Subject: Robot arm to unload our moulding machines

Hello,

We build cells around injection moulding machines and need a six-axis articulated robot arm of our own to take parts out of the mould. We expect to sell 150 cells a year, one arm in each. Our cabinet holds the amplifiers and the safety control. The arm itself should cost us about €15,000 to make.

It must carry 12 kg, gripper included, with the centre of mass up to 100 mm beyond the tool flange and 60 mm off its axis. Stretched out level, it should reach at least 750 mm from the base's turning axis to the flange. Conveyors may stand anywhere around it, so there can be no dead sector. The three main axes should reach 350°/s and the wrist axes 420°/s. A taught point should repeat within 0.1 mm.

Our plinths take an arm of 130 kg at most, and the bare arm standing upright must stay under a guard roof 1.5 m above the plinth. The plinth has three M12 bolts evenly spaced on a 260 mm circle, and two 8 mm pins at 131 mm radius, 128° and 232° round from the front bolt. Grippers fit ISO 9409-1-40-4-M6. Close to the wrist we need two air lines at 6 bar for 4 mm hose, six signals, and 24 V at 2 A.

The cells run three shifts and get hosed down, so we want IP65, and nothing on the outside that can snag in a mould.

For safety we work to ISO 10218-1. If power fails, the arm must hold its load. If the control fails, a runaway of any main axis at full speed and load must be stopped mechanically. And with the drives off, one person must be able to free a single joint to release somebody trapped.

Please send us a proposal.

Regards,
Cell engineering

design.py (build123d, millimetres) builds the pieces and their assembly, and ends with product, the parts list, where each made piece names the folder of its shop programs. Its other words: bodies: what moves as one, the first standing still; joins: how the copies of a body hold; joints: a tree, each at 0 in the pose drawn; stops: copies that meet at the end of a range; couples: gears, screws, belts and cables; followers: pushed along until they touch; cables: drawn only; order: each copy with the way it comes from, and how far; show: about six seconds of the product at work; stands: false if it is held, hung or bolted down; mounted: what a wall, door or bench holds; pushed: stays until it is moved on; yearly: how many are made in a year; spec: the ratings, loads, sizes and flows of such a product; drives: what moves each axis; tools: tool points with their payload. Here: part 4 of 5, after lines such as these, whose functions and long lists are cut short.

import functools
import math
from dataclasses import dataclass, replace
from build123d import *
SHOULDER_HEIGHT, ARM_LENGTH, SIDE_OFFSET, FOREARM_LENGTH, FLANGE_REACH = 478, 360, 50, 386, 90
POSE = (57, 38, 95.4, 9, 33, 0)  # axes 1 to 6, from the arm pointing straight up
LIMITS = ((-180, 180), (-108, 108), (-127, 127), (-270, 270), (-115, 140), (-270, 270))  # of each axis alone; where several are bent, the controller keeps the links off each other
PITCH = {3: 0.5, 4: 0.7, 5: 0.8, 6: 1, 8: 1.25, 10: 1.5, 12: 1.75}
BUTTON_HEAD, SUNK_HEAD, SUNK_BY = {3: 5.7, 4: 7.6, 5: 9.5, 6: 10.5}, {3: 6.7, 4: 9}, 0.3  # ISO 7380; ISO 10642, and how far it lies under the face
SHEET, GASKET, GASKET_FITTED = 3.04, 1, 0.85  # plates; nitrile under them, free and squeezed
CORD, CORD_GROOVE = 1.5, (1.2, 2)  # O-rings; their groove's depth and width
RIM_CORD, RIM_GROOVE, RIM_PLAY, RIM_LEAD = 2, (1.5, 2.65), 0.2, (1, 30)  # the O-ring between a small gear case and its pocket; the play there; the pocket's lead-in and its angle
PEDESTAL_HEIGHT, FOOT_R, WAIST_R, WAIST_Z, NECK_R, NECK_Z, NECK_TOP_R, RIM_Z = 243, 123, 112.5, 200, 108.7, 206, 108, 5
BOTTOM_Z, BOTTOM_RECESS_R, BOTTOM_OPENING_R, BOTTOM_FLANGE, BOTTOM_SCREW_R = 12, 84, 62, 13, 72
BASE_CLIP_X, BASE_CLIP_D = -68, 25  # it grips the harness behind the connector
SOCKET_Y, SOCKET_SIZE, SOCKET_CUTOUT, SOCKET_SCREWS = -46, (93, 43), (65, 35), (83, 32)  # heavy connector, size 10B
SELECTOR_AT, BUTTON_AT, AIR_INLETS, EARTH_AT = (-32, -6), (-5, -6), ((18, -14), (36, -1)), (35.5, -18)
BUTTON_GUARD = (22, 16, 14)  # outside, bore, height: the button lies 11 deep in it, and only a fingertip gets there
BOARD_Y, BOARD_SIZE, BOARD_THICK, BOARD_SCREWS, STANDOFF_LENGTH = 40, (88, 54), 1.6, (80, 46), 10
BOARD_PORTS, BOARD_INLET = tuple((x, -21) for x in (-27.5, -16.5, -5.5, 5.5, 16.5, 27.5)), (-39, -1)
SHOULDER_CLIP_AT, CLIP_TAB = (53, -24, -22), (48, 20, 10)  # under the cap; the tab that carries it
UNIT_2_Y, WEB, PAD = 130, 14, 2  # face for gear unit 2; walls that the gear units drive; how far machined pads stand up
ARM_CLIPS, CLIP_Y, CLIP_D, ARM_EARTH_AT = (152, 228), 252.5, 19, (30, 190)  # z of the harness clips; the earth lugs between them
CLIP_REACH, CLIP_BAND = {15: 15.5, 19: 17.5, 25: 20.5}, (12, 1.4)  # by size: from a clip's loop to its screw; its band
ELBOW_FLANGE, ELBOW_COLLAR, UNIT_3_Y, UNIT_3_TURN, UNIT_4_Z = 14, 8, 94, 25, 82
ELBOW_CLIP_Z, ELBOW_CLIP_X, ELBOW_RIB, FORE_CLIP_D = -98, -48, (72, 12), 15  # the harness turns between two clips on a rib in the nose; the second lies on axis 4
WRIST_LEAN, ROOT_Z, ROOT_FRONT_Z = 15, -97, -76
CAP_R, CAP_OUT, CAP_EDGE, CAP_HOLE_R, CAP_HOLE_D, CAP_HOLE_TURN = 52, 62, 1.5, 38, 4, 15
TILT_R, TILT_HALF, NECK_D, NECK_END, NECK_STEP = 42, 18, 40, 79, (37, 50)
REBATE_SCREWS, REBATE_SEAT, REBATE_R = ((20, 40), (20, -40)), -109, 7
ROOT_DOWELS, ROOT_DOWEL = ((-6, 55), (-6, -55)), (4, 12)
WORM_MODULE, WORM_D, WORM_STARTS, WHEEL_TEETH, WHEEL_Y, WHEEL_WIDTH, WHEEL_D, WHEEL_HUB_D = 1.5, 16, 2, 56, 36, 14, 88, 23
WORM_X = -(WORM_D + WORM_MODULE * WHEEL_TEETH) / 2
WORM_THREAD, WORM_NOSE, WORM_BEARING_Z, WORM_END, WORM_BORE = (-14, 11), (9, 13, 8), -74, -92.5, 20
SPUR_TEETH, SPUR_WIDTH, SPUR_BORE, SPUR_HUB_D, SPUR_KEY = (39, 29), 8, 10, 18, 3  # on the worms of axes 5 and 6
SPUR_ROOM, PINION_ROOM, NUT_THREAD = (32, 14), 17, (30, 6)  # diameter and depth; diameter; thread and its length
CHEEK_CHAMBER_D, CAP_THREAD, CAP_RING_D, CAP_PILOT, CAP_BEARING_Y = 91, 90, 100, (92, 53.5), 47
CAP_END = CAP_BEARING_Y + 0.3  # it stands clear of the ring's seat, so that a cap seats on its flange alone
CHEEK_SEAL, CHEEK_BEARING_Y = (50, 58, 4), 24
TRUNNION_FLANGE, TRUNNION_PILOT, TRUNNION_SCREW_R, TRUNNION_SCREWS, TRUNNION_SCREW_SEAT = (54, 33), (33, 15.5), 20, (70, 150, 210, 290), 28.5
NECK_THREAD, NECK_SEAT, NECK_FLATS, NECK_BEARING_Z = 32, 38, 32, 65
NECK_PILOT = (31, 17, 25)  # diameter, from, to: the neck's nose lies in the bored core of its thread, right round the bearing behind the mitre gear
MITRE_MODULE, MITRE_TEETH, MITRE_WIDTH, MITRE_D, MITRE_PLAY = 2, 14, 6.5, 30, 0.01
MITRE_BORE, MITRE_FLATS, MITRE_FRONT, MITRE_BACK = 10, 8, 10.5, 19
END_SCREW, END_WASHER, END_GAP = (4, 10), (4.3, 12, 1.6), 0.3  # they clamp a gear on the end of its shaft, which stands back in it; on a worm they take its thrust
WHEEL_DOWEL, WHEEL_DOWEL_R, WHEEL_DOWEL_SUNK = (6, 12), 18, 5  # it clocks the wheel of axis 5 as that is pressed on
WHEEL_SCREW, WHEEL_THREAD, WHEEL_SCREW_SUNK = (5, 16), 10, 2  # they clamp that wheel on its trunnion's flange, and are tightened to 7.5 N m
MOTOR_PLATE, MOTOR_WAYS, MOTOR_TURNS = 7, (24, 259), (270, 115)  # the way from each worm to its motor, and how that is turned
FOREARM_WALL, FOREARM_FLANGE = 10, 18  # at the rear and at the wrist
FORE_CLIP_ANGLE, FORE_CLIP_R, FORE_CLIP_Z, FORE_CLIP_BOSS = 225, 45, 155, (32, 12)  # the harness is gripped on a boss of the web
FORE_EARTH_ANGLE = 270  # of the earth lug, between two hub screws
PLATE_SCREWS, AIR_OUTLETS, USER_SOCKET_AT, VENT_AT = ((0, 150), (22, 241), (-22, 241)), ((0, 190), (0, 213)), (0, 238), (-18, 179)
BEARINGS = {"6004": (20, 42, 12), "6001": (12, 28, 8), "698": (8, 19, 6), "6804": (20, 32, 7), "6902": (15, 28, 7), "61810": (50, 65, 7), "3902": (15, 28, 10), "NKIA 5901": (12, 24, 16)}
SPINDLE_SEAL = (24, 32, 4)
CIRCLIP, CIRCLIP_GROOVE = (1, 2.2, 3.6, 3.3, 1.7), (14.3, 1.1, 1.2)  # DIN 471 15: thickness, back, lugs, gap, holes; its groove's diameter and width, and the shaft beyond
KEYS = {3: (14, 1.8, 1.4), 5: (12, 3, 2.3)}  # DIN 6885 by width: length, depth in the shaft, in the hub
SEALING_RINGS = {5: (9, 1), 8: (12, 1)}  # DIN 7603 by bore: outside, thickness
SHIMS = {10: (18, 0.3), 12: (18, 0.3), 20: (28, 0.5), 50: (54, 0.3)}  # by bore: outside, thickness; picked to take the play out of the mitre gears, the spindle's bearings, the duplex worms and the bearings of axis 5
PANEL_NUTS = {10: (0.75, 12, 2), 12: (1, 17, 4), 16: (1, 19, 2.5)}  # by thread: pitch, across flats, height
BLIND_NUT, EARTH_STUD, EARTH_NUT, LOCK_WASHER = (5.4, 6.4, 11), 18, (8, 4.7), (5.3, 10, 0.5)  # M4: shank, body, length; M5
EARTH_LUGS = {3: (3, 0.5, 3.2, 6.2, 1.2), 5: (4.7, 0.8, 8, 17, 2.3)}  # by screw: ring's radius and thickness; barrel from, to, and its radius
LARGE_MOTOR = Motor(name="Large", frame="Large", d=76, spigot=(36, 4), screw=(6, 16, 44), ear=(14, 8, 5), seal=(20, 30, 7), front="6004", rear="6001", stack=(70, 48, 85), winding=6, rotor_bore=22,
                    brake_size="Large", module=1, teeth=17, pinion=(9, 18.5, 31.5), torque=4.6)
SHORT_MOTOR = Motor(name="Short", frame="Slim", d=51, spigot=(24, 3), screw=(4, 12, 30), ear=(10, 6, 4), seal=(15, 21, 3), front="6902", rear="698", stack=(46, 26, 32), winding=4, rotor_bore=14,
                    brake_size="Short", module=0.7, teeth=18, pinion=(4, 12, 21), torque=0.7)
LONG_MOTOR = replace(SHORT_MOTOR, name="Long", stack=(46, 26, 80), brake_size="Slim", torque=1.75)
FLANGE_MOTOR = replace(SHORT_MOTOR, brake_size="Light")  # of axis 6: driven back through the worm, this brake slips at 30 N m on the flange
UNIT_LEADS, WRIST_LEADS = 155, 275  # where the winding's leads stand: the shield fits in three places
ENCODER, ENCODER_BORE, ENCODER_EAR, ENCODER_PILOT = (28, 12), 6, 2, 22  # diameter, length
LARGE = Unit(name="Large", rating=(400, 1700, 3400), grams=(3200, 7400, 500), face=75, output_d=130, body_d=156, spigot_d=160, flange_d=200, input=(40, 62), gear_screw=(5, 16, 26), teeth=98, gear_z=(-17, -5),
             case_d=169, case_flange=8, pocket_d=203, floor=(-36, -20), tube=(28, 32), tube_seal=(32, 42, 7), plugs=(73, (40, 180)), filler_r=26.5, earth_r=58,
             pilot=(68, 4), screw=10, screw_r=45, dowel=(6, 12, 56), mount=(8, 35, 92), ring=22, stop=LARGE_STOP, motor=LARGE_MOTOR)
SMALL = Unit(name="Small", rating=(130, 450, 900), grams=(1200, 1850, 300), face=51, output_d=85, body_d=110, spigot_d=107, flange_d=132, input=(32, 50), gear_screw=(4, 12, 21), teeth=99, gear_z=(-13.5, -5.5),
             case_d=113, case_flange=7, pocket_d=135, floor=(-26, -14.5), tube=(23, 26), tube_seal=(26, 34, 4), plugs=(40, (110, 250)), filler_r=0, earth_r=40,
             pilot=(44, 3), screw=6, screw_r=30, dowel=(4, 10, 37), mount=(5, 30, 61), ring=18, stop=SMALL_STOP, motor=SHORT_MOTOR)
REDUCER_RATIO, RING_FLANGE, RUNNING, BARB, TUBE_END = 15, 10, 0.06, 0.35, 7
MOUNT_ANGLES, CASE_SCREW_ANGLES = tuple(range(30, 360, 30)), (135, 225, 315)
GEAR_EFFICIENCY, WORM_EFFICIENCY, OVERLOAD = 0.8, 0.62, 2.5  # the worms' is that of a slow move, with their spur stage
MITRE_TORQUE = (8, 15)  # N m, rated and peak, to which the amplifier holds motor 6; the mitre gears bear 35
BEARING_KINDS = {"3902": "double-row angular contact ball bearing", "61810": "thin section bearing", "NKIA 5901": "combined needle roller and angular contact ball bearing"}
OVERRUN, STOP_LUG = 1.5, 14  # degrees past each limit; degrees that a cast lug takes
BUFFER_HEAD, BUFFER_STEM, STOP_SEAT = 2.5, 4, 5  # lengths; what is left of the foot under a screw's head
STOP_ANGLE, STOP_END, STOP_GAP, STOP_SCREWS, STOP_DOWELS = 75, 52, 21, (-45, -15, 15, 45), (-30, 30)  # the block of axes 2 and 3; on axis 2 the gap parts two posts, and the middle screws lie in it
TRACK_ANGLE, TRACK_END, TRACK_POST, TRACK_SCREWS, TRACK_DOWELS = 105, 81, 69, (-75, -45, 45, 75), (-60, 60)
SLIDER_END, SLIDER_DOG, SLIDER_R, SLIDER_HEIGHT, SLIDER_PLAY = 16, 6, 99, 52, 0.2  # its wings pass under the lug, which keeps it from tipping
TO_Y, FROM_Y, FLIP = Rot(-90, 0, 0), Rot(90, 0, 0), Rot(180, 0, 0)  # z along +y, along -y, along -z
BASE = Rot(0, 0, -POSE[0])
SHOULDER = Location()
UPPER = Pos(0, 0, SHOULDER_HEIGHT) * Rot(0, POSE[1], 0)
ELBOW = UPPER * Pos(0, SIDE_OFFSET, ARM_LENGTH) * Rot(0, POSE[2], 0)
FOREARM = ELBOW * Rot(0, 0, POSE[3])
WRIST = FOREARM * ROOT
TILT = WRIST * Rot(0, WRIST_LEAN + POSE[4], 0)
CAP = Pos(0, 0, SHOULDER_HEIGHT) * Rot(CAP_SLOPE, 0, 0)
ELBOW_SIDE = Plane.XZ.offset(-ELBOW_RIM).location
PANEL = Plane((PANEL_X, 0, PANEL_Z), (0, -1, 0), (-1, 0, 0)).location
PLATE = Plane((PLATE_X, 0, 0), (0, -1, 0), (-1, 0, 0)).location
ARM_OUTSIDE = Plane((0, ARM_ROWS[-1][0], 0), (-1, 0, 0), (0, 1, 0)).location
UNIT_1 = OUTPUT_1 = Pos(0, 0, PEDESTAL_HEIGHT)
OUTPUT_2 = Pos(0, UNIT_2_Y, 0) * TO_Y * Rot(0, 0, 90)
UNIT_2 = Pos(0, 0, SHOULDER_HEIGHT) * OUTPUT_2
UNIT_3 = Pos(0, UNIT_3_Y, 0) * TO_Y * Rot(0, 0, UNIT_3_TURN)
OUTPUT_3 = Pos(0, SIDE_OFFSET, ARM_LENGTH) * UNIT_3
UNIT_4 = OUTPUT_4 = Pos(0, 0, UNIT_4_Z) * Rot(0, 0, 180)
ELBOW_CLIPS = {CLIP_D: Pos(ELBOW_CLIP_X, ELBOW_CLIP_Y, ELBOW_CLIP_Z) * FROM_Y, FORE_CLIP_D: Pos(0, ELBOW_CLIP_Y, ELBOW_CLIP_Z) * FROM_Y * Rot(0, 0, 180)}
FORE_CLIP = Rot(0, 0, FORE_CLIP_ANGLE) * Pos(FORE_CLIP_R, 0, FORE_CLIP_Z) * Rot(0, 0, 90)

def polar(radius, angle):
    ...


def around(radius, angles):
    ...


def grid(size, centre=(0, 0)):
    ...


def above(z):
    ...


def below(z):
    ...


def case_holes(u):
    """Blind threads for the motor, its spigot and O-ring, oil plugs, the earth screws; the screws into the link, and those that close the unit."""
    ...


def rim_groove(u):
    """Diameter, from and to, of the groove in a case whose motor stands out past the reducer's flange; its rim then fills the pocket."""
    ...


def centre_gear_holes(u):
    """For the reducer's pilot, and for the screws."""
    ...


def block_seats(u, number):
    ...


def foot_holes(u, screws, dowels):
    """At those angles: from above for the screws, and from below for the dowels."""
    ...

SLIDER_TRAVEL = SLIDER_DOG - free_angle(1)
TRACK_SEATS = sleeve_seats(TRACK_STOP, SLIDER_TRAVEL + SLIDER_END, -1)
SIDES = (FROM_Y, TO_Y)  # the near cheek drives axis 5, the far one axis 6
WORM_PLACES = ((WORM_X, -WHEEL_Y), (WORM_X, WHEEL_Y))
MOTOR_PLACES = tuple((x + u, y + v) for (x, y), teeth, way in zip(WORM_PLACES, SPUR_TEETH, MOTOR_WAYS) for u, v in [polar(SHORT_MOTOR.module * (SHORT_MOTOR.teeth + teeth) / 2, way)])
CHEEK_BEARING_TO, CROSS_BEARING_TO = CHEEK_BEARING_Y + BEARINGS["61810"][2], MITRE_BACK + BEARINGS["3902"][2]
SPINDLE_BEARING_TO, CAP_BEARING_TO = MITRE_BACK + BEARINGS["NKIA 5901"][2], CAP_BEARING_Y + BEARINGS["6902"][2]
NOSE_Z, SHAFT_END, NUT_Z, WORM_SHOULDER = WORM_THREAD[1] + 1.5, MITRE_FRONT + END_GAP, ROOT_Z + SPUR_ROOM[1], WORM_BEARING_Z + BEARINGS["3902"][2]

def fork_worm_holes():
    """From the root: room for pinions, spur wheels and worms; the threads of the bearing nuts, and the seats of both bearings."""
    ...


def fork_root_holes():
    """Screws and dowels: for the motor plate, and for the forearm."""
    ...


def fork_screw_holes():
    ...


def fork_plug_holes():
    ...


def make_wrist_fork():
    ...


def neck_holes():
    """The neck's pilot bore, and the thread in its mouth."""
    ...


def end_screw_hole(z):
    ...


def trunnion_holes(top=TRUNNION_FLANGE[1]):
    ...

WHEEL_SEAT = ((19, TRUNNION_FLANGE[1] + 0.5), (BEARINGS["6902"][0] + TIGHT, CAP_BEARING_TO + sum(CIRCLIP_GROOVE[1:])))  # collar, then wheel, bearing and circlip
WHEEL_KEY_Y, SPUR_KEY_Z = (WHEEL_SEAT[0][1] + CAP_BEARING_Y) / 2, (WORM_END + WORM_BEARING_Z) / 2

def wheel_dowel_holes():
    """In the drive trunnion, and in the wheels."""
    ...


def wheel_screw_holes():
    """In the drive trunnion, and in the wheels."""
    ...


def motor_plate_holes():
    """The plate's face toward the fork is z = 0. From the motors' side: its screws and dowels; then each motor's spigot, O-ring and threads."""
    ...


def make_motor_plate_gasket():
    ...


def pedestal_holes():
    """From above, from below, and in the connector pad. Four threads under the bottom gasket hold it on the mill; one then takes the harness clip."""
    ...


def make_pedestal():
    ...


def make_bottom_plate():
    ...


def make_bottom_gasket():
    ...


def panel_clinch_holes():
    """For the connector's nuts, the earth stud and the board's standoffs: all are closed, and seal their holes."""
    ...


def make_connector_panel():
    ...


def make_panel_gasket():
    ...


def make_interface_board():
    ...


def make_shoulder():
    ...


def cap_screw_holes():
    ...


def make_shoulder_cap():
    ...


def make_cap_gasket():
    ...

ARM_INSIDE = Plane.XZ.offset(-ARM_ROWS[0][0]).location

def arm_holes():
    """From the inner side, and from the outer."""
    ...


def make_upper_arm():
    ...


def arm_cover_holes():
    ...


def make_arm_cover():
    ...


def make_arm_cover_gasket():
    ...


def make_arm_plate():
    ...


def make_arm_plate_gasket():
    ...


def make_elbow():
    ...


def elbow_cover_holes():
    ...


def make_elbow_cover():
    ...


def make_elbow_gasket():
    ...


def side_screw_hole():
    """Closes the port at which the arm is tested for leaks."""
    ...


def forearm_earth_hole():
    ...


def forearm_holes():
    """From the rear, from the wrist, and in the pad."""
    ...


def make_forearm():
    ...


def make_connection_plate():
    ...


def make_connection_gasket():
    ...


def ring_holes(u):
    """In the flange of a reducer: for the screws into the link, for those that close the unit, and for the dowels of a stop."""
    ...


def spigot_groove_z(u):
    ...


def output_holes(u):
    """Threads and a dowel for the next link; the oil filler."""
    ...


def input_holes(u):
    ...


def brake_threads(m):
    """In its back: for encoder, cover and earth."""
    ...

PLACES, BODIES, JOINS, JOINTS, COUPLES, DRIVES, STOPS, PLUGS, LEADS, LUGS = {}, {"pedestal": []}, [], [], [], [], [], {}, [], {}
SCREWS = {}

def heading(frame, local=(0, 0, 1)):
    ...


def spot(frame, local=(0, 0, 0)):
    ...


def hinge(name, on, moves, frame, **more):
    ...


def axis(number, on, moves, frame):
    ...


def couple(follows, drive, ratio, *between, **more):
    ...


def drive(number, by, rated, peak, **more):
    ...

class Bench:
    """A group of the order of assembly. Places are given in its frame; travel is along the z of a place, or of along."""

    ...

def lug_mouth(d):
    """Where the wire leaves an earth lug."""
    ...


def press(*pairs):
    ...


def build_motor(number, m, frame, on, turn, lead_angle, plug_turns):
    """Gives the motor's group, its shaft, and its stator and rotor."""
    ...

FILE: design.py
def build_unit(number, u, m, frame, on, driven, turn, plug_turns):
    """A gear unit with its motor, whose output stands turned so far against its housing."""
    middle, output, input_turn, motor_at = f"input {number}", Rot(0, 0, turn), -REDUCER_RATIO * turn, Pos(u.distance, 0, u.floor[0])
    turned, (motor_threads, _, _, plugs, earths, *_), (_, _, filler) = Rot(0, 0, input_turn), case_holes(u), output_holes(u)
    unit, case = Bench(f"gear unit {number}", frame, on), Bench(f"gear case {number}", frame, on)

    housing, flange, shaft = reducer = [unit.copy(f"{u.name} reducer {part}", place, body) for part, place, body in (("case", Location(), on), ("output", output, driven), ("input", turned, middle))]
    unit.step(reducer, Location(), 0)
    tube = unit.fit(f"{u.name} cable tube", output, u.top - u.floor[0] + 20, driven, press=flange)  # while the output's underside is free to stand on a ring
    unit.fit(f"Dowel {u.dowel[0]}x{u.dowel[1]}", output * Pos(u.dowel[2], 0, u.face + 4 - u.dowel[1]), 20, driven, press=flange)
    gear = unit.fit(f"{u.name} centre gear", above(u.gear_z[0]) * turned, u.floor[0] - 20, middle)
    unit.screws("ISO4762", *u.gear_screw[:2], centre_gear_holes(u)[1].seats(above(u.gear_z[0]) * turned), middle)
    unit.fit(f"O-ring {u.spigot_d - 3}", above(spigot_groove_z(u) + CORD_GROOVE[1] / 2), -30)
    if number < 4:  # for the end stop
        middle_angle, angles = (TRACK_ANGLE, TRACK_DOWELS) if number == 1 else (STOP_ANGLE, STOP_DOWELS)
        unit.fit("Dowel {}x{}".format(*u.stop.dowel), [Pos(*polar(u.mount[2], middle_angle + a), u.flange_top - u.stop.dowel[1] / 2) for a in angles], u.top, press=housing)
    if filler.at:
        unit.fit("Oil plug", unit.sealed(8, filler.seats(output), driven), 20, driven)

    floor = case.fit(f"{u.name} gear case")
    case.fit(f"Lip seal {u.tube_seal[0]}x{u.tube_seal[1]}", below(u.floor[1]), -40, press=floor)
    case.fit("Oil plug", case.sealed(8, plugs.seats(Location())), 20)
    if rim := rim_groove(u):
        case.fit(f"O-ring {round(rim[0])}", above(sum(rim[1:]) / 2), 20)
    if number < 4:  # gear units 3 and 4 share the elbow
        LUGS[number] = [case.earth(seat * Rot(0, 0, 180)) for seat in earths.seats(Location())]
    unit.take(case, u.floor[0] - 30)
    unit.screws("ISO4762", 4, 16, ring_holes(u)[1].seats(Location()))
    for place in (above(u.floor[0] - TUBE_END), below(u.top + TUBE_END)):
        unit.fit(f"{u.name} cable bush", place, -15, driven, snap=tube)
    unit.fit(f"O-ring {m.spigot[0]}", motor_at * above(CORD_GROOVE[0] / 2), -20)
    motor, pinion, by = build_motor(number, m, frame * motor_at, on, 180 + (180 - input_turn * u.teeth) / m.teeth, UNIT_LEADS, plug_turns)
    unit.take(motor, -50)
    unit.screws("ISO4762", *m.screw[:2], motor_threads.seats(Location(), m.ear[1]), reach=-m.cover_end)

    hinge(middle, on, middle, frame * above(17))
    couple(middle, f"axis {number}", REDUCER_RATIO * (1 if number == 3 else -1), shaft, flange, unit=True)  # on axis 3 the housing turns
    couple(motor.name, middle, -u.teeth / m.teeth, pinion, gear)
    torque = m.torque * u.ratio * GEAR_EFFICIENCY
    drive(number, by, torque, OVERLOAD * torque)
    return unit


def mount_stop(bench, number, u, place, link):
    """The block or the track, its screws, and then the sleeves that lie over them. Axis 1 ends where the slider meets a buffer."""
    group, on_track = Bench(f"stop {number}", bench.frame * place, bench.body), number == 1
    screws, *_ = foot_holes(u, *((TRACK_SCREWS, TRACK_DOWELS) if on_track else (STOP_SCREWS, STOP_DOWELS)))
    block = group.fit("Stop track" if on_track else f"{u.name} stop block")
    if on_track:
        link = group.fit("Stop slider", above(SLIDER_PLAY), -40, "stop slider", Rot(0, 90, 0))
    bench.take(group, u.top, place)
    bench.screws("ISO4762", u.mount[0], u.mount[1] + STOP_SEAT, screws.seats(place))
    ends = []
    for k, seat in enumerate(TRACK_SEATS if on_track else block_seats(u, number), 1):
        floor = place * seat.frame * above(-seat.depth)
        tipped = Bench(f"sleeve {number}.{k}", bench.frame * floor, bench.body)
        sleeve = tipped.fit(f"{u.name} crush sleeve")
        ends.append(tipped.fit(f"{u.name} buffer", above(u.stop.sleeve[2]), 10, glue=sleeve))
        bench.take(tipped, path=[heading(tipped.frame, (0, 0, seat.depth + 1)), heading(group.frame, (0, 0, u.top))])
        JOINS.append([sleeve, block, "glue"])
    if on_track:
        joint, angles = "stop slider", [-SLIDER_TRAVEL, SLIDER_TRAVEL]
        hinge(joint, bench.body, joint, group.frame, range=angles)
    else:
        joint, angles = f"axis {number}", [round(limit + way * OVERRUN - POSE[number - 1], 1) for limit, way in zip(LIMITS[number - 1], (-1, 1))]
    STOPS.extend({"joint": joint, "at": angle, "between": [link, end]} for angle, end in zip(angles, ends[::-1 if number == 2 else 1]))


def mount_unit(bench, unit, number, u, m, frame, link=None):
    """link: the copy whose lug meets a stop on this unit."""
    middle, screws = (TRACK_ANGLE, TRACK_SCREWS) if number == 1 else (STOP_ANGLE, STOP_SCREWS if link else ())
    bench.take(unit, 20 - u.floor[0] - m.cover_end + 50, frame)
    bench.screws("ISO4762", *u.mount[:2], [seat for angle, seat in zip(MOUNT_ANGLES, ring_holes(u)[0].seats(frame)) if angle - middle not in screws])
    if link:
        mount_stop(bench, number, u, frame * Rot(0, 0, middle) * above(u.flange_top), link)


def hub_screws(bench, u, frame, thick, length, body):
    bench.screws("ISO4762", u.screw, length, output_holes(u)[0].seats(frame, thick), body, 280)

def build_wrist():
    wrist = Bench("wrist", WRIST, "forearm")
    tilt_turn = WRIST_LEAN + POSE[4]
    far = Rot(0, tilt_turn, 0) * TO_Y * Rot(0, 0, -90)  # z out through the far cheek, x along the neck
    near, plate_at = far * FLIP, above(ROOT_Z - GASKET_FITTED)
    cap_bearing, needle = above(CAP_BEARING_Y), ("Worm needle cup", "Worm needle cage")

    def mitre(bench, shaft, body):
        bench.fit(f"Shim {MITRE_BORE}", above(MITRE_BACK - SHIMS[MITRE_BORE][1]), -20, body)
        gear = bench.fit("Mitre gear", Location(), -20, body, press=shaft)
        bench.end_screw(Location(), MITRE_FRONT, body)
        return gear

    head = Bench("spindle", TILT, "tilting body")
    neck = head.fit("Neck")
    front = head.bearing("6804", above(NECK_BEARING_Z), 30, ("tilting body", "flange"), neck)[1]
    head.fit(f"Lip seal {SPINDLE_SEAL[0]}x{SPINDLE_SEAL[1]}", above(NECK_END - 1 - SPINDLE_SEAL[2]), 15, press=neck)
    spindle = head.fit("Flange spindle", Location(), 90, "flange")
    head.fit("Shim 12", above(SPINDLE_BEARING_TO), -35, "flange")
    rear = head.bearing("NKIA 5901", above(MITRE_BACK), -35, ("tilting body", "flange"), neck)[1]
    spindle_mitre = mitre(head, spindle, "flange")
    press((front, spindle), (rear, spindle))
    tilting = Bench("tilting body", WRIST, "tilting body")
    tilting.fit("Tilting body", far)
    tilting.take(head, 70, Rot(0, tilt_turn, 0))

    drive_side, cross_side = Bench("drive trunnion", WRIST * near, "tilting body"), Bench("cross shaft", WRIST * far, "tilting body")
    drive_trunnion, hollow = drive_side.fit("Drive trunnion"), cross_side.fit("Hollow trunnion")
    fork_bearings = []
    for group, trunnion in ((drive_side, drive_trunnion), (cross_side, hollow)):  # each bearing is pressed on here, and later slides into its bonded seat
        group.fit("Shim 50", above(CHEEK_BEARING_TO), -25)
        outer, inner = group.bearing("61810", above(CHEEK_BEARING_Y), -25, ("forearm", "tilting body"))
        press((inner, trunnion))
        fork_bearings.append(outer)
    drive_side.fit("Dowel {}x{}".format(*WHEEL_DOWEL), wheel_dowel_holes()[0].seats(Location(), -WHEEL_DOWEL_SUNK), 20, press=drive_trunnion)
    inner = cross_side.bearing("3902", above(MITRE_BACK), -20, ("tilting body", "cross shaft"), hollow)[1]
    keyed = Bench("keyed cross shaft", WRIST * far, "cross shaft")
    cross_shaft = keyed.fit("Cross shaft")
    keyed.key(5, Location(), WHEEL_SEAT[1][0], WHEEL_KEY_Y)
    cross_side.take(keyed, 40)
    cross_mitre = mitre(cross_side, cross_shaft, "cross shaft")
    press((inner, cross_shaft))

    fork = wrist.fit("Wrist fork")
    for side in SIDES:
        wrist.fit("Cap ring", side, 20, press=fork)
        wrist.fit(f"Lip seal {CHEEK_SEAL[0]}x{CHEEK_SEAL[1]}", side * below(CHEEK_BEARING_Y - 0.3), -50, press=fork)
    wrist.take(tilting, 110, Rot(0, tilt_turn, 0))
    spurs = []
    for k, (side, group, trunnion, shaft, body, driver) in enumerate(((near, drive_side, drive_trunnion, drive_trunnion, "tilting body", "axis 5"), (far, cross_side, hollow, cross_shaft, "cross shaft", "cross shaft"))):
        rotor, line = f"worm {5 + k}", Pos(*WORM_PLACES[k]) * Rot(0, 0, MOTOR_WAYS[k])
        wrist.take(group, 60, side)
        JOINS.append([fork_bearings[k], fork, "glue"])
        wrist.fit("Dowel 4x12", side * Pos(-TRUNNION_SCREW_R, 0, TILT_HALF - 5), 50, "tilting body", press=trunnion)
        wrist.screws("ISO4762", 4, 20, trunnion_holes()[0].seats(side), "tilting body")
        wrist.pair(needle, line * above(NOSE_Z), ROOT_Z - NOSE_Z - 20, ("forearm", rotor), fork)
        wheel = wrist.fit("Worm wheel", side, 40, body, press=shaft)
        if shaft == drive_trunnion:
            wrist.screws("ISO4762", *WHEEL_SCREW, wheel_screw_holes()[1].seats(side), body)
        wrist.fit("Shim 20", line * above(WORM_SHOULDER), -50)
        worm = Bench(rotor, WRIST * line, rotor)
        screw = worm.fit("Worm")
        rings = worm.bearing("3902", above(WORM_BEARING_Z), -40, ("forearm", rotor))
        worm.key(SPUR_KEY, Location(), SPUR_BORE, SPUR_KEY_Z)
        wrist.take(worm, ROOT_Z - NOSE_Z - 15)
        wrist.fit("Bearing nut", line, -30)
        spurs.append(wrist.fit(f"Spur wheel {SPUR_TEETH[k]}", line * above(WORM_END), -30, rotor))
        wrist.end_screw(line, WORM_END, rotor)
        cap = Bench(f"cheek cap {5 + k}", WRIST * SIDES[k] * Rot(0, 0, (-1, 1)[k] * CAP_HOLE_TURN), "forearm")
        cap.fit("Cheek cap")
        cap.fit(f"O-ring {CAP_PILOT[0] - 3}", above(CAP_PILOT[1] + 1.5 + CORD_GROOVE[1] / 2), -20)
        press((wrist.bearing("6902", side * cap_bearing, 20, ("forearm", body))[1], shaft), (rings[1], screw))
        wrist.fit("Circlip 15", side * above(CAP_BEARING_TO), 15, body, snap=shaft)
        wrist.take(cap, 30, SIDES[k])
        wrist.fit("Oil plug", wrist.sealed(8, fork_plug_holes()[k].seats(Location())), 20)
        hinge(rotor, "forearm", rotor, WRIST * line * above(WORM_BEARING_Z + 5))
        couple(rotor, driver, -WHEEL_TEETH / WORM_STARTS, screw, wheel, unit=True)

    (_, plate_dowels, _, root_dowels), (plate_screws, _, _, *seats) = fork_root_holes(), motor_plate_holes()
    wrist.fit(f"Dowel {ROOT_DOWEL[0]}x{ROOT_DOWEL[1]}", [seat for row in (plate_dowels, root_dowels) for seat in row.seats(Location(), -ROOT_DOWEL[1] / 2)], 20, press=fork)
    wrist.fit("Motor plate gasket", above(ROOT_Z - (GASKET_FITTED + GASKET) / 2), -30)
    wrist.fit("Motor plate", plate_at, -30)
    wrist.screws("ISO10642", 4, 16, plate_screws.seats(plate_at, -SUNK_BY))
    motors = []
    for k, m in enumerate((SHORT_MOTOR, FLANGE_MOTOR)):
        place = plate_at * Pos(*MOTOR_PLACES[k], -MOTOR_PLATE) * Rot(0, 0, MOTOR_TURNS[k])
        motor, pinion, by = build_motor(5 + k, m, WRIST * place, "forearm", MOTOR_WAYS[k] + 180 + 180 / m.teeth - MOTOR_TURNS[k], WRIST_LEADS, (0, 0))
        wrist.fit(f"O-ring {m.spigot[0]}", place * above(CORD_GROOVE[0] / 2), -20)
        wrist.take(motor, -40)
        wrist.screws("ISO4762", *m.screw[:2], seats[3 * k + 2].seats(plate_at, m.ear[1]), reach=-m.cover_end)
        couple(motor.name, f"worm {5 + k}", -SPUR_TEETH[k] / m.teeth, pinion, spurs[k])
        motors.append(by)

    axis(5, "forearm", "tilting body", WRIST * TO_Y)
    axis(6, "tilting body", "flange", TILT * above(NECK_BEARING_Z))
    hinge("cross shaft", "tilting body", "cross shaft", WRIST * TO_Y * above(CROSS_BEARING_TO - 3))
    couple("cross shaft", "axis 6", -1, cross_mitre, spindle_mitre)
    torque = SHORT_MOTOR.torque * SPUR_TEETH[0] / SHORT_MOTOR.teeth * WHEEL_TEETH / WORM_STARTS * WORM_EFFICIENCY
    drive(5, motors[0], torque, OVERLOAD * torque)
    drive(6, motors[1], *MITRE_TORQUE, **{"with": "axis 5"})  # motor 6 turns by the difference of axes 5 and 6
    return wrist


PANEL_FRONT = PANEL * above(GASKET_FITTED)
BOARD = Pos(0, BOARD_Y, SHEET - STANDOFF_LENGTH) * Rot(0, 180, 0)
EARTH = [Pos(*EARTH_AT) * FLIP * Rot(0, 0, -90) * above(k * (EARTH_LUGS[5][1] + LOCK_WASHER[2] + EARTH_NUT[1])) for k in range(2)]
BASE_CLIP, SHOULDER_CLIP = BASE * Pos(BASE_CLIP_X, 0, BOTTOM_Z + BOTTOM_FLANGE) * Rot(0, 0, -90), CAP * Pos(SHOULDER_CLIP_AT)


def build_panel():
    bench = Bench("connector panel", BASE * PANEL_FRONT, "pedestal")
    panel, front, back = bench.fit("Connector panel"), (lambda at: Pos(*at, SHEET)), lambda at: Pos(*at) * FLIP
    bench.fit("Blind nut", [back(at) for at in panel_clinch_holes()[0].at], 20, press=panel)
    bench.fit("Earth stud", front(EARTH_AT) * FLIP, -20, press=panel)
    bench.fit("Standoff", [front(at) * FLIP for at in grid(BOARD_SCREWS, (0, BOARD_Y))], -20, press=panel)
    bench.fit("Heavy connector", front((0, SOCKET_Y)), 30)
    bench.screws("ISO4762", 4, 12, panel_clinch_holes()[0].seats(Location(), 4))
    bench.fit("Air union", [front(at) for at in AIR_INLETS], 25)
    bench.fit("Panel nut M12", [back(at) for at in AIR_INLETS], 25)
    bench.fit("Brake selector", Pos(*SELECTOR_AT), -30)
    bench.fit("Panel nut M10", front(SELECTOR_AT), 25)
    bench.fit("Selector knob", front(SELECTOR_AT) * above(9 - SHEET), 20, press="Brake selector-1")
    bench.fit("Brake button", front(BUTTON_AT), 35)
    bench.fit("Panel nut M16", back(BUTTON_AT), 35)
    for seat in EARTH:  # the wire from the connector lies lowest, and each lug has a nut of its own
        for piece, z in (("Earth lug M5", 0), ("Lock washer", EARTH_LUGS[5][1]), ("Nut M5", EARTH_LUGS[5][1] + LOCK_WASHER[2])):
            bench.fit(piece, seat * above(z), EARTH_STUD)
    bench.fit("Interface board", BOARD, 30)
    bench.screws("ISO7380", 3, 6, [BOARD * Pos(*at, BOARD_THICK) for at in grid(BOARD_SCREWS)])
    return bench


def build_connection_plate():
    bench = Bench("connection plate", FOREARM * PLATE * above(GASKET_FITTED), "forearm")
    bench.fit("Connection plate")
    for piece, nut, places in (("Air union", "Panel nut M12", AIR_OUTLETS), ("User socket", "Panel nut M16", (USER_SOCKET_AT,)), ("Vent", "Nut M5", (VENT_AT,))):
        bench.fit(piece, [Pos(*at, SHEET) for at in places], 25)
        bench.fit(nut, [Pos(*at) * FLIP for at in places], 25)
    return bench


def build_robot():
    robot, on_sheet = Bench("robot", Location(), "pedestal"), GASKET_FITTED + SHEET
    robot.fit("Pedestal", BASE)
    robot.clips(BASE_CLIP_D, [BASE_CLIP], PEDESTAL_HEIGHT)
    mount_unit(robot, build_unit(1, LARGE, LARGE_MOTOR, BASE * UNIT_1, "pedestal", "shoulder", POSE[0], (180, 180)), 1, LARGE, LARGE_MOTOR, BASE * UNIT_1, "Shoulder-1")
    axis(1, "pedestal", "shoulder", UNIT_1 * above(LARGE.face / 2))

    robot.body = "shoulder"
    robot.fit("Shoulder", SHOULDER, 100)
    hub_screws(robot, LARGE, OUTPUT_1, WEB, 30, "shoulder")
    mount_unit(robot, build_unit(2, LARGE, LARGE_MOTOR, UNIT_2, "shoulder", "upper arm", POSE[1], (180, 180)), 2, LARGE, LARGE_MOTOR, UNIT_2, "Upper arm-1")
    robot.clips(CLIP_D, [SHOULDER_CLIP], 40)
    axis(2, "shoulder", "upper arm", UNIT_2 * above(LARGE.face / 2))

    robot.body = "upper arm"
    robot.fit("Upper arm", UPPER, 60, along=TO_Y)
    hub_screws(robot, LARGE, UPPER * OUTPUT_2, WEB, 30, "upper arm")
    robot.clips(CLIP_D, [UPPER * Pos(0, CLIP_Y, z) * FROM_Y for z in ARM_CLIPS], 90)
    LUGS["upper arm"] = [robot.earth(seat, 90) for seat in arm_holes()[0][-1].seats(UPPER)]
    # the harness lies in these clips by now; its end hangs out of the upper hub, and is drawn through each further tube as that link goes on
    robot.cast_cover("Arm cover gasket", "Arm cover", UPPER, UPPER * ARM_INSIDE, 40, "upper arm")
    robot.screws("ISO7380", 6, 16, arm_cover_holes().seats(UPPER))

    elbow = Bench("elbow", ELBOW, "elbow")
    elbow.fit("Elbow")
    mount_unit(elbow, build_unit(3, SMALL, LONG_MOTOR, ELBOW * UNIT_3, "elbow", "upper arm", -POSE[2], (180, 180)), 3, SMALL, LONG_MOTOR, UNIT_3, "Upper arm-1")
    mount_unit(elbow, build_unit(4, SMALL, SHORT_MOTOR, ELBOW * UNIT_4, "elbow", "forearm", POSE[3], (0, 0)), 4, SMALL, SHORT_MOTOR, UNIT_4)
    for d, place in ELBOW_CLIPS.items():
        elbow.clips(d, [place], 100)
    robot.take(elbow, -60, TO_Y)
    hub_screws(robot, SMALL, UPPER * OUTPUT_3, WEB, 25, "upper arm")
    axis(3, "upper arm", "elbow", ELBOW * UNIT_3 * above(SMALL.face / 2))

    robot.body = "forearm"
    robot.fit("Forearm", FOREARM, 30)
    hub_screws(robot, SMALL, FOREARM * OUTPUT_4, FOREARM_WALL, 20, "forearm")
    robot.clips(FORE_CLIP_D, [FOREARM * FORE_CLIP], 160)
    LUGS["forearm"] = robot.earth(forearm_earth_hole().seats(FOREARM)[0] * Rot(0, 0, FORE_EARTH_ANGLE + 180), 160)
    axis(4, "elbow", "forearm", ELBOW * UNIT_4 * above(SMALL.face / 2))
    robot.take(build_wrist(), 130, WRIST)  # its motors are plugged in while they are still outside
    robot.screws("ISO4762", 6, 40, fork_screw_holes().seats(WRIST), reach=160)
    robot.screws("ISO4762", 6, 25, fork_root_holes()[2].seats(WRIST, ROOT_Z - REBATE_SEAT))

    # the harness is in by now, and the openings are closed
    robot.cover("Connection gasket", build_connection_plate(), FOREARM * PLATE)
    robot.screws("ISO7380", 4, 10, forearm_holes()[2][0].seats(FOREARM, on_sheet))
    robot.screws("ISO7380", 5, 10, robot.sealed(5, side_screw_hole().seats(FOREARM)))
    robot.cover("Panel gasket", build_panel(), BASE * PANEL, 50, body="pedestal")
    robot.screws("ISO7380", 5, 12, pedestal_holes()[2][0].seats(BASE, on_sheet), "pedestal")
    robot.cover("Bottom gasket", "Bottom plate", BASE * below(BOTTOM_Z), body="pedestal")
    robot.screws("ISO7380", 5, 10, pedestal_holes()[1][3].seats(BASE, on_sheet), "pedestal")
    robot.cast_cover("Cap gasket", "Shoulder cap", CAP, CAP, 80, "shoulder")
    robot.screws("ISO7380", 6, 20, cap_screw_holes().seats(CAP), "shoulder", 80)
    robot.cover("Arm plate gasket", "Arm plate", UPPER * ARM_OUTSIDE, body="upper arm")
    robot.screws("ISO7380", 4, 10, arm_holes()[1][0].seats(UPPER, on_sheet), "upper arm")
    robot.cast_cover("Elbow gasket", "Elbow cover", ELBOW, ELBOW * ELBOW_SIDE, 40, "elbow")
    robot.screws("ISO7380", 6, 20, elbow_cover_holes().seats(ELBOW), "elbow")
    return robot.steps


ORDER = build_robot()


# ================================================================ harness
# Each lead is a torsion cable of fine-stranded ETFE cores, greased where it twists; a clip grips the bundle on each side of each axis.
# An encoder lead has two twisted pairs in a copper screen, which ends on its plug's shell and on the fifth pin at the board. A power lead's screen is earthed in the heavy connector, and with the earth core at the motor.
# name: diameter, finish, and its lane in the bundle
HARNESS = {"power 1": (6.5, "orange plastic", (0, 0)), "encoder 1": (3.5, "green plastic", (0, 0)), "power 2": (6.5, "orange plastic", polar(11.7, 204)), "encoder 2": (3.5, "green plastic", polar(10.6, 154)),
           **{f"power {3 + k}": (5, "orange plastic", polar(7.3, angle)) for k, angle in enumerate((0, 52, 232, 128))},
           **{f"encoder {3 + k}": (3.5, "green plastic", polar(2.5, angle)) for k, angle in enumerate((315, 45, 225, 135))},
           "user": (5, "black plastic", polar(7.3, 180)), "air 1": (4, "blue plastic", polar(7.3, 277)), "air 2": (4, "blue plastic", polar(7.3, 317))}
EARTH_WIRE, EARTH_LANE, BUNDLE_SHIFT = (2.2, "yellow plastic"), polar(7.3, 90), 2.6  # below axis 2 the bundle lies off the middle, beside the cables of motor 2
# what goes on through axis 4 lies closer
FORE_LANES = {"encoder 5": (0, 0), **dict(zip(("power 6", "user", "power 5", "air 1", "air 2", "encoder 6", "earth"), around(4.9, (118, 180, 242, 297, 346, 32, 70))))}
# from the bundle to each end: the body, and places with their headings
BRANCHES = {
    "power 1": ("pedestal", ((-13, 22, 81), (10, 0, 0))),
    "encoder 1": ("pedestal", ((-55, -33, 105), (10, 0, -3)), ((3, -20, 79), (10, 3, -6))),
    "power 2": ("shoulder", ((-41, 16, 402), (-2, 0, 10)), ((-39, -2, 446), (3, -7, 7))),
    "encoder 2": ("shoulder", ((-43, 28, 412), (0, 2, 10)), ((-24, 12, 459), (6, -7, 4))),
    "power 3": ("elbow", ((-38, -6, -138), (7, -1, -7)), ((14, -22, -110), (2, -3, 10)), ((6, -31, -50), (-4, -2, 9))),
    "encoder 3": ("elbow", ((-40, -23, -123), (8, -6, 0)), ((-6, -31, -86), (3, 0, 10)), ((3, -33, -19), (3, -3, 9))),
    "power 4": ("elbow", ((-30, -16, -135), (8, -5, -3)), ((3, -28, -101), (1, 1, 10))),
    "encoder 4": ("elbow", ((-34, -4, -115), (10, 0, -2)), ((-13, 0, -95), (2, 2, 10))),
    # service loops of 225 to 300 lie round the web: with the wrist drawn 130 out, its four plugs are outside, and 175 from the clip at most
    "power 5": ("forearm", ((-57, -29, 162), (-7, 7, 0)), ((-53, 9, 160), (4, 9, -4)), ((-5, 46, 148), (13, 1, -1)), ((42, 2, 145), (-1, -13, 0)), ((18, -32, 151), (-9, -2, 3))),
    "encoder 5": ("forearm", ((-55, -32, 167), (-6, 8, 1)), ((-29, 47, 164), (10, 4, -2)), ((40, 16, 151), (3, -9, -1)), ((25, -39, 158), (-7, -6, 3))),
    "power 6": ("forearm", ((-31, -54, 164), (7, -7, -3)), ((-5, -59, 156), (13, -1, -2)), ((59, -4, 145), (0, 10, 0)), ((47, 29, 158), (-5, 6, 6))),
    "encoder 6": ("forearm", ((-26, -56, 157), (8, -4, -3)), ((34, -46, 144), (8, 7, 0)), ((49, 13, 144), (-3, 9, 0)), ((23, 43, 156), (-7, 4, 6))),
    "user": ("forearm", ((-46, -45, 188), (1, 0, 10)), ((-38, -31, 220), (1, 7, 7)), ((-47, -6, 236), (-7, 6, 2))),
    "air 1": ("forearm", ((-49, -43, 168), (-4, -2, 8)), ((-46, -35, 195), (4, 8, 5)), ((-43, -12, 196), (-3, 9, -3))),
    "air 2": ("forearm", ((-42, -48, 168), (-2, -5, 9)), ((-35, -39, 207), (2, 8, 5)), ((-40, -10, 214), (-6, 8, 0))),
    "earth": ("forearm", ((-28, -51, 162), (7, -6, -5)), ((-7, -53, 149), (7, 5, -5))),
}


def way(body, frame, at, toward, side=(1, 0, 0)):
    """A station of the harness: the lanes lie across it, their x as near to side as can be."""
    along, side = Vector(toward).normalized(), Vector(side)
    across = side - along * along.dot(side) if abs(along.dot(side)) < 0.99 else Vector(0, 0, -along.X)
    return body, frame * Plane(at, across, along).location


def trunk():
    """The bundle's stations from the pedestal up: through each gear unit's tube it twists, and between them it is bent."""
    mouth, top, loop = (lambda u: u.floor[0] - TUBE_END - 5), (lambda u: u.top + TUBE_END), lambda d: (0, 0, d / 2 + CLIP_BAND[1])
    up, across, back, lane_y = (0, 0, 1), (0, 1, 0), (-1, 0, 0), CLIP_Y - loop(CLIP_D)[2]
    return ([way("pedestal", BASE, (BUNDLE_SHIFT, 0, PEDESTAL_HEIGHT + mouth(LARGE) - 10), up), way("pedestal", BASE, (BUNDLE_SHIFT, 0, PEDESTAL_HEIGHT + mouth(LARGE)), up),
             way("shoulder", SHOULDER, (BUNDLE_SHIFT, 0, PEDESTAL_HEIGHT + top(LARGE)), up)],
            [way("shoulder", SHOULDER, (56, -28, 405), up), way("shoulder", SHOULDER_CLIP, loop(CLIP_D), across), way("shoulder", SHOULDER, (0, UNIT_2_Y + mouth(LARGE) - 12, SHOULDER_HEIGHT), across),
             way("upper arm", UPPER, (0, UNIT_2_Y + top(LARGE), 0), across), way("upper arm", UPPER, (0, lane_y, 28), up), *(way("upper arm", UPPER, (0, lane_y, z), up) for z in ARM_CLIPS),
             way("upper arm", UPPER, (0, lane_y, ARM_LENGTH - 36), up), way("upper arm", UPPER, (0, SIDE_OFFSET + UNIT_3_Y + top(SMALL), ARM_LENGTH), (0, -1, 0)),
             way("elbow", ELBOW, (0, UNIT_3_Y + mouth(SMALL) + 3, 0), (0, -1, 0))],
            [way("elbow", ELBOW, (-10, 28, -34), (-0.4, -0.3, -1)), way("elbow", ELBOW * ELBOW_CLIPS[CLIP_D], loop(CLIP_D), (0, -1, 0))],
            [way("elbow", ELBOW, (ELBOW_CLIP_X / 2, 0, ELBOW_CLIP_Z - 28), (1, 0, 0), up), *(way("elbow", ELBOW, (0, 0, z), up, back) for z in (ELBOW_CLIP_Z, UNIT_4_Z + mouth(SMALL))),
             way("forearm", FOREARM, (0, 0, UNIT_4_Z + top(SMALL)), up, back),
             *(way("forearm", FOREARM * FORE_CLIP, Vector(loop(FORE_CLIP_D)) + (0, y, 0), (0, -1, 0), (1, 0, -1)) for y in (FORE_CLIP_R - 22, 0))])


def in_lane(stations, lane):
    return [(body, frame * Pos(*lane)) for body, frame in stations]


def branch(name):
    body, *stations = BRANCHES[name]
    return [way(body, {"pedestal": BASE, "shoulder": SHOULDER, "elbow": ELBOW, "forearm": FOREARM}[body], *station) for station in stations]


def against(body, frame):
    """The same station, passed the other way."""
    return body, frame * FLIP


def u_turn(start, end):
    """From one station to another beside it, which is passed the other way."""
    (body, first), (_, second) = start, end
    out, across = Vector(heading(first)), second.position - first.position
    rise = across.dot(out)
    aside = across - out * rise
    return [start, way(body, Location(), first.position + aside / 2 + out * (max(rise, 0) + aside.length / 2), aside), end]


def earth_wires(to_clip, to_shoulder, to_elbow, to_nose, to_forearm):
    """From the stud in the panel to the heavy connector, and to each link in turn, so that no bearing carries the earth. Each wire has its own lug at both ends, except in the connector."""
    lane, inward = (lambda stations: in_lane(stations, EARTH_LANE)), BASE * PANEL_FRONT
    home, studs = (lambda stations: [against(*station) for station in stations[::-1]]), [("pedestal", inward * seat * lug_mouth(5)) for seat in EARTH]
    first, second, third = ([[(body, mouth), way(body, mouth, (22, 0, u.earth_r / 2 - 8), (1, 0, 0.4))] for body, mouth in LUGS[number]] for number, u in ((1, LARGE), (2, LARGE), (3, SMALL)))
    runs = ([studs[0], *u_turn(("pedestal", inward * Pos(EARTH_AT[0] + 6, SOCKET_Y - 6, -14) * FLIP), ("pedestal", inward * Pos(24, SOCKET_Y - 10, SHEET - 14)))],
            [studs[1], ("pedestal", inward * Pos(EARTH_AT[0], SOCKET_Y, -24) * FLIP), way("pedestal", BASE, (-60, -24, 100), (0.3, 0.2, 1)), *home(first[1])],
            [*first[0], *lane(to_clip + to_shoulder + to_elbow[:2]), *home(second[0])], [*second[1], *lane(to_elbow[2:6]), *home(LUGS["upper arm"][:1])],
            [LUGS["upper arm"][1], *lane(to_elbow[6:-1]), *u_turn(*lane(to_elbow[-1:]), against(*third[0][1])), against(*third[0][0])],
            [*third[1], *lane(to_nose), *in_lane(to_forearm, FORE_LANES["earth"]), *branch("earth"), *home([LUGS["forearm"]])])
    return [(*EARTH_WIRE, run) for run in runs]


def harness():
    to_shoulder, to_elbow, to_nose, to_forearm = trunk()
    clipped = [way("pedestal", BASE, (BASE_CLIP_X, 0, BOTTOM_Z + BOTTOM_FLANGE + CLIP_BAND[1] + BASE_CLIP_D / 2 - BUNDLE_SHIFT), (1, 0, 0))]
    dropped = [("pedestal", BASE * Pos(BASE_CLIP_X - 24, 0, 66) * Rot(0, 180, 0)), *clipped]
    to_clip = {"power": clipped, "user": clipped, "encoder": dropped, "air": clipped}
    inward, plate = BASE * PANEL_FRONT, FOREARM * PLATE * above(GASKET_FITTED + SHEET)
    inlet = lambda x, y: ("pedestal", inward * Pos(x, SOCKET_Y + y, SHEET - 14) * FLIP)
    on_board = lambda at: ("pedestal", inward * BOARD * Pos(*at, BOARD_THICK))
    starts = {"user": inlet(24, 0), **{f"air {k + 1}": ("pedestal", inward * Pos(*at, SHEET - 15) * FLIP) for k, at in enumerate(AIR_INLETS)}}
    ends = {name: ("forearm", plate * Pos(*at, z)) for name, at, z in (("user", USER_SOCKET_AT, -12), ("air 1", AIR_OUTLETS[0], -15), ("air 2", AIR_OUTLETS[1], -15))}
    for k in range(1, 7):
        starts[f"power {k}"], starts[f"encoder {k}"] = inlet(-24 + 8 * ((k - 1) // 2), 8 if k % 2 else -8), on_board(BOARD_PORTS[k - 1])
        ends[f"power {k}"], ends[f"encoder {k}"] = PLUGS[k, "Motor"], PLUGS[k, "Encoder"]
    runs = []
    for name, (d, finish, lane) in HARNESS.items():
        shared = {"pedestal": [], "shoulder": to_shoulder}.get(BRANCHES[name][0], to_shoulder + to_elbow + to_nose)
        shared = shared and to_clip[name.split()[0]] + shared
        runs.append((d, finish, [starts[name], *in_lane(shared, lane), *(in_lane(to_forearm, FORE_LANES[name]) if name in FORE_LANES else []), *branch(name), ends[name]]))
    back = lambda at, z: ("pedestal", inward * Pos(*at, z))
    runs += [(3, "grey plastic", [inlet(10, 8), against(*on_board(BOARD_INLET))]),
             (2, "red plastic", [inlet(14, -8), back((BUTTON_AT[0] + 3, BUTTON_AT[1]), SHEET - 26)]),
             (2, "red plastic", u_turn(against(*back((BUTTON_AT[0] - 3, BUTTON_AT[1]), SHEET - 26)), back(SELECTOR_AT, -14.5))),
             (3, "red plastic", u_turn(against(*back((SELECTOR_AT[0] - 8, SELECTOR_AT[1]), -14.5)), against(*inlet(-28, 0))))]
    runs += earth_wires(to_clip["encoder"], to_shoulder, to_elbow, to_nose, to_forearm)
    return [{"d": d, "finish": finish, "through": [[body, spot(frame), heading(frame)] for body, frame in stations]} for d, finish, stations in runs + LEADS]


# ================================================================ what each piece is made of, or bought as
BLUE = "#1e6eff paint"
IRON, CAST_ALLOY, ALLOY, SHEET_ALLOY, NITRILE = "ductile iron", "aluminium A356", "aluminium 6061-T6", "aluminium 5052-H32", "rubber NBR"
TOUGH_STEEL, CASE_STEEL, CELL_RUBBER = "alloy steel 42CrMo4", "case-hardening steel 16MnCr5", "foam"


def thread(male, d, pitch, start, end):
    return {"male": male, "d": d, "pitch": pitch, "from": list(start), "to": list(end)}


def axial(male, d, pitch, start, end):
    return thread(male, d, pitch, (0, 0, start), (0, 0, end))

def made_pieces():
    rows = {"Pedestal": (IRON, BLUE), "Shoulder": (IRON, BLUE), **{name: (CAST_ALLOY, BLUE) for name in ("Shoulder cap", "Upper arm", "Arm cover", "Elbow", "Elbow cover", "Forearm")},
            "Bottom plate": ("mild steel S235", "zinc steel"), "Connector panel": (SHEET_ALLOY, "aluminium"), "Arm plate": (SHEET_ALLOY, BLUE), "Connection plate": (SHEET_ALLOY, "aluminium"),
            **{f"{name} gasket": (NITRILE, "black rubber") for name in ("Bottom", "Panel", "Arm plate", "Connection", "Motor plate")},
            **{f"{name} gasket": (CELL_RUBBER, "black foam") for name in ("Cap", "Arm cover", "Elbow")}, "Interface board": ("FR4", "green plastic"),
            "Wrist fork": (CAST_ALLOY, "aluminium", *fork_worm_holes()[3].threads()), "Cap ring": ("aluminium 7075-T6", "anodised aluminium", axial(False, CAP_THREAD, 1, CAP_PILOT[1] - 0.5, CAP_BEARING_Y)),
            "Cheek cap": (ALLOY, "aluminium", axial(True, CAP_THREAD, 1, CAP_END, CAP_PILOT[1] - 2)),
            "Tilting body": ("aluminium 7075-T6", "black anodised aluminium", *neck_holes()[1].threads()),
            "Neck": (TOUGH_STEEL, "blackened steel", axial(True, NECK_THREAD, 1, NECK_PILOT[2], NECK_SEAT - 2)), "Flange spindle": (TOUGH_STEEL, "nickel"),
            **{name: (TOUGH_STEEL, "steel") for name in ("Drive trunnion", "Hollow trunnion", "Cross shaft", "Stop slider")}, **{f"Spur wheel {teeth}": (CASE_STEEL, "steel") for teeth in SPUR_TEETH},
            "Bearing nut": ("steel C45", "steel", axial(True, NUT_THREAD[0], 1, NUT_Z + NUT_THREAD[1], NUT_Z)), "Motor plate": (ALLOY, "aluminium"), "Stop track": (TOUGH_STEEL, "blackened steel")}
    for u in (LARGE, SMALL):
        rows |= {f"{u.name} {name}": row for name, row in {"gear case": (IRON, "cast iron"), "centre gear": (CASE_STEEL, "steel"), "cable tube": (CASE_STEEL, "steel"),
                                                           "cable bush": ("acetal (POM)", "white plastic"), "stop block": (TOUGH_STEEL, "blackened steel"), "crush sleeve": ("mild steel S235", "blackened steel")}.items()}
    for m in (LARGE_MOTOR, LONG_MOTOR, SHORT_MOTOR):
        rows |= {f"{m.name} motor housing": (ALLOY, "black anodised aluminium"), f"{m.name} motor shaft": (CASE_STEEL, "steel"), f"{m.frame} motor shield": (ALLOY, "aluminium"), f"{m.name} motor cover": ("PA12", "black plastic")}
    return {name: {"folder": name.lower().replace(" ", "_"), "material": material, "finish": finish, **({"threads": threads} if threads else {})} for name, (material, finish, *threads) in rows.items()}


def bought_pieces():
    rows = {name: {"bought": f"{standard} M{d}x{length}", **({"finish": "stainless steel"} if standard == "ISO7380" or (d, length) == (6, 40) else {})} for name, (standard, d, length) in SCREWS.items()}

    def buy(name, sold_as, material, finish, grams, *threads):
        rows[name] = {"bought": sold_as, "material": material, "finish": finish, "grams": round(grams, 1), **({"threads": list(threads)} if threads else {})}

    def ring_grams(d, outside, width, density):
        return math.pi / 4 * (outside ** 2 - d ** 2) * width * density / 1000

    for size, (d, outside, width) in BEARINGS.items():
        for part, share in (("outer ring", 0.62), ("inner ring", 0.38)):
            if size in BEARING_KINDS:
                buy(f"Bearing {size} {part}", f"{BEARING_KINDS[size]} {size}, {d} x {outside} x {width}", "bearing steel", "ground steel", share * ring_grams(d, outside, width, 5.5))
            else:
                rows[f"Bearing {size} {part}"] = {"bought": f"BEARING {size}"}
    d, outside, width = WORM_NOSE
    for part, shell in (("cup", (outside - 1.4, outside, width, 7.8)), ("cage", (d, outside - 1.2, width - 1.4, 5))):
        buy(f"Worm needle {part}", f"needle roller bearing {d} x {outside} x {width} with drawn cup", "bearing steel", "bright steel", ring_grams(*shell))
    for d, outside, width in (CHEEK_SEAL, SPINDLE_SEAL, LARGE.tube_seal, SMALL.tube_seal, LARGE_MOTOR.seal, SHORT_MOTOR.seal):
        buy(f"Lip seal {d}x{outside}", f"rotary shaft seal {d} x {outside} x {width}, type A, nbr", "rubber", "black rubber", ring_grams(d, outside, width, 1.5))
    for bore in (LARGE.spigot_d - 3, SMALL.spigot_d - 3, CAP_PILOT[0] - 3, LARGE_MOTOR.spigot[0], SHORT_MOTOR.spigot[0]):
        rows[f"O-ring {bore}"] = {"bought": f"ORING {bore}x{CORD}"}
    rim = round(rim_groove(SMALL)[0])
    rows[f"O-ring {rim}"] = {"bought": f"ORING {rim}x{RIM_CORD}"}
    for d, (outside, thick) in SEALING_RINGS.items():
        buy(f"Sealing ring {d}", f"flat sealing ring DIN 7603 {d} x {outside} x {thick}, copper, for M{d}", "copper", "copper", ring_grams(d, outside, thick, 8.9))
    for d, (outside, thick) in SHIMS.items():
        buy(f"Shim {d}", f"shim ring {d} x {outside} x {thick}, steel, in steps of 0.02", "steel", "steel", ring_grams(d, outside, thick, 7.8))
    buy("Circlip 15", f"shaft circlip DIN 471 15 x {CIRCLIP[0]}, groove {CIRCLIP_GROOVE[0]} x {CIRCLIP_GROOVE[1]}", "spring steel", "blackened spring steel", 0.7)
    buy("End washer", f"heavy washer DIN 7349 M{END_SCREW[0]}, {END_WASHER[2]} thick, steel 200 HV", "steel", "zinc steel", ring_grams(*END_WASHER, 7.8))
    for d, (pitch, across, height) in PANEL_NUTS.items():
        buy(f"Panel nut M{d}", f"thin panel nut M{d}x{pitch}, hexagon {across}, {height} thick, brass", "brass", "nickel", ring_grams(d, 1.05 * across, height, 8.5), axial(False, d, pitch, 0, height))
    for d in CLIP_REACH:
        buy(f"Harness clip {d}", f"rubber-lined steel P-clip {d} mm, 12 wide, M5", "steel", "black rubber", d / 3)
    for d, length in (LARGE.dowel[:2], SMALL.dowel[:2], ROOT_DOWEL):
        rows[f"Dowel {d}x{length}"] = {"bought": f"ISO2338 {d}x{length}"}
    for width, (length, _, _) in KEYS.items():
        buy(f"Key {width} mm", f"feather key {width} x {width} x {length}, round ends, to DIN 6885", "steel C45", "steel", width ** 2 * length * 0.0075)
    for u in (LARGE, SMALL):
        sold_as = (f"hollow cycloidal reducer {REDUCER_RATIO}:1, bore {u.tube[1]}, {u.rating[0]} N m ({OVERLOAD * u.rating[0]:.0f} peak), ground and preloaded, lost motion under 1 arcmin, "
                   f"with main bearings for {u.rating[1]} N m ({u.rating[2]} in an emergency stop) and double-lip seal")
        for part, grams, threads in zip(("case", "output", "input"), u.grams, ((), output_holes(u)[0].threads() + output_holes(u)[2].threads(), input_holes(u).threads())):
            buy(f"{u.name} reducer {part}", sold_as, "hardened steel", "steel", grams, *threads)
        buy(f"{u.name} buffer", f"push-in buffer, head {u.stop.buffer} x {BUFFER_HEAD}, polyurethane 90 Shore A", "rubber", "red rubber", ring_grams(0, u.stop.buffer, BUFFER_HEAD + BUFFER_STEM, 1))
        d, length = u.stop.dowel
        buy(f"Dowel {d}x{length}", f"hardened dowel pin {d} m6 x {length}, steel, ISO 8734", "hardened steel", "ground steel", ring_grams(0, d, length, 7.8))
    sold_as = (f"duplex worm reducer set {WHEEL_TEETH // WORM_STARTS}:1, centres {-WORM_X:g}, module {WORM_MODULE}, {WORM_STARTS} starts, 35 N m (100 peak): hardened and ground worm shaft "
               f"and throated wheel of centrifugally cast bronze CuSn12Ni2, face {WHEEL_WIDTH}, ends, bore and holes finished to order")
    buy("Worm", sold_as, CASE_STEEL, "steel", 145, *end_screw_hole(WORM_END + END_GAP).threads())
    buy("Worm wheel", sold_as, "phosphor bronze", "bronze", 545)
    for m in (LARGE_MOTOR, LONG_MOTOR, SHORT_MOTOR):
        outside, bore, length = m.stack
        sold_as = f"frameless torque motor {outside} x {length}, bore {m.rotor_bore}, {m.torque} N m, 325 V, with thermistor"
        buy(f"{m.name} stator", sold_as, "laminated silicon steel and copper", "copper", ring_grams(bore, outside, length + m.winding, 7))
        buy(f"{m.name} rotor", sold_as, "steel ring with neodymium magnets", "nickel", ring_grams(m.rotor_bore, bore - 1, length, 7.6))
    for m in (LARGE_MOTOR, LONG_MOTOR, SHORT_MOTOR, FLANGE_MOTOR):
        d, length, torque, grams = m.brake
        sold_as = f"permanent-magnet holding brake {torque} N m, closed without current, 24 V, bore {BEARINGS[m.rear][0]}, {d} x {length}, flange"
        buy(f"{m.brake_size} brake body", sold_as, "mild steel S235", "zinc steel", grams, *brake_threads(m).threads())
        buy(f"{m.brake_size} brake disc", sold_as, "steel hub, disc with linings", "black linings", grams / 10)
    for part, grams in (("body", 22), ("disc", 5)):
        buy(f"Encoder {part}", f"absolute multi-turn encoder {ENCODER[0]} x {ENCODER[1]}, bore {ENCODER_BORE}, 19 bit, 5 V, RS-485", "aluminium", "aluminium", grams)
    for part, grams in (("socket", 3), ("plug", 9)):
        buy(f"Motor {part}", "keyed and latched power connector with angled plug, 6 crimp contacts at 4.2 pitch in separate chambers, 9 A (20 A peak), 600 V", "pa66", "black plastic", grams)
        buy(f"Encoder {part}", "keyed and latched signal connector with angled plug, 6 crimp contacts at 1.5 pitch, shielded, 50 V", "pa66", "black plastic", grams / 3)
    buy("Oil plug", "screw plug DIN908 M8x1, steel, hexagon socket 4", "steel", "zinc steel", 5, axial(True, 8, 1, -1.5, -8))
    buy("Mitre gear", f"mitre gear, module {MITRE_MODULE}, {MITRE_TEETH} teeth, bore {MITRE_BORE} with flats {MITRE_FLATS}, case-hardened, ground and paired", CASE_STEEL, "steel", 20)
    buy("Heavy connector", "heavy-duty connector size 10B, bulkhead with gasket, 8 x 16 A, 12 x 10 A and 25 signal contacts, 400 V, with earth", "die-cast aluminium", "grey paint", 190)
    buy("Air union", "push-in bulkhead union M12x1 with O-ring, 4 mm tube, 10 bar", "brass", "nickel", 16, axial(True, 12, 1, 0, -12))
    buy("User socket", "circular connector M16, 8 pins, panel, front mount with O-ring, 60 V, 3 A", "brass", "nickel", 32, axial(True, 16, 1, 0, -8))
    buy("Vent", "pressure-equalising vent M5 with O-ring", "stainless steel 304", "stainless steel", 3, axial(True, 5, PITCH[5], 0, -9))
    buy("Brake selector", "sealed rotary selector with detents, two poles, OFF and six ways, 24 V, 2 A, bush M10x0.75", "pa6", "black plastic", 10, axial(True, 10, 0.75, 0.5, 8))
    buy("Selector knob", "push-on control knob with pointer and spring clip for D-shaft 6 mm, 20 x 16, black", "abs", "black plastic", 3)
    buy("Brake button", f"sealed momentary button, sunk in a guard {BUTTON_GUARD[2]} high, barrel M16x1, 24 V, 3 A", "stainless steel 304", "stainless steel", 34, axial(True, 16, 1, 0, -15))
    buy("Earth lug M5", "earth lug for M5 and one wire of 1.5 to 2.5 mm2", "copper", "tinned", 1)
    buy("Earth lug M3", "earth lug for M3 and one wire of 0.5 to 1.5 mm2", "copper", "tinned", 0.2)
    buy("Standoff", f"blind self-clinching standoff M3 x {STANDOFF_LENGTH}", "steel", "zinc steel", 0.8, axial(False, 3, PITCH[3], STANDOFF_LENGTH, STANDOFF_LENGTH - 6))
    buy("Blind nut", "blind self-clinching nut M4", "steel", "zinc steel", 2, axial(False, 4, PITCH[4], -1.4, BLIND_NUT[2] - 2))
    return rows | {"Earth stud": {"bought": f"STUD M5x{EARTH_STUD}"}, "Lock washer": {"bought": "DIN137 M5"}, "Nut M5": {"bought": "ISO4032 M5"}}


def copies(piece, shape):
    return [place * shape for place in PLACES[piece]]


if __name__ == "__main__":
    assembly = Compound(children=[
        *copies("Pedestal", make_pedestal()),  # Pedestal
        *copies("Shoulder", make_shoulder()),  # Shoulder
        *copies("Shoulder cap", make_shoulder_cap()),  # Shoulder cap
        *copies("Upper arm", make_upper_arm()),  # Upper arm
        *copies("Arm cover", make_arm_cover()),  # Arm cover
        *copies("Elbow", make_elbow()),  # Elbow
        *copies("Elbow cover", make_elbow_cover()),  # Elbow cover
        *copies("Forearm", make_forearm()),  # Forearm
        *copies("Bottom plate", make_bottom_plate()),  # Bottom plate
        *copies("Connector panel", make_connector_panel()),  # Connector panel
        *copies("Arm plate", make_arm_plate()),  # Arm plate
        *copies("Connection plate", make_connection_plate()),  # Connection plate
        *copies("Bottom gasket", make_bottom_gasket()),  # Bottom gasket
        *copies("Panel gasket", make_panel_gasket()),  # Panel gasket
        *copies("Cap gasket", make_cap_gasket()),  # Cap gasket
        *copies("Arm cover gasket", make_arm_cover_gasket()),  # Arm cover gasket
        *copies("Arm plate gasket", make_arm_plate_gasket()),  # Arm plate gasket
        *copies("Elbow gasket", make_elbow_gasket()),  # Elbow gasket
        *copies("Connection gasket", make_connection_gasket()),  # Connection gasket
        *copies("Motor plate gasket", make_motor_plate_gasket()),  # Motor plate gasket
        *copies("Interface board", make_interface_board()),  # Interface board
        *copies("Wrist fork", make_wrist_fork()),  # Wrist fork
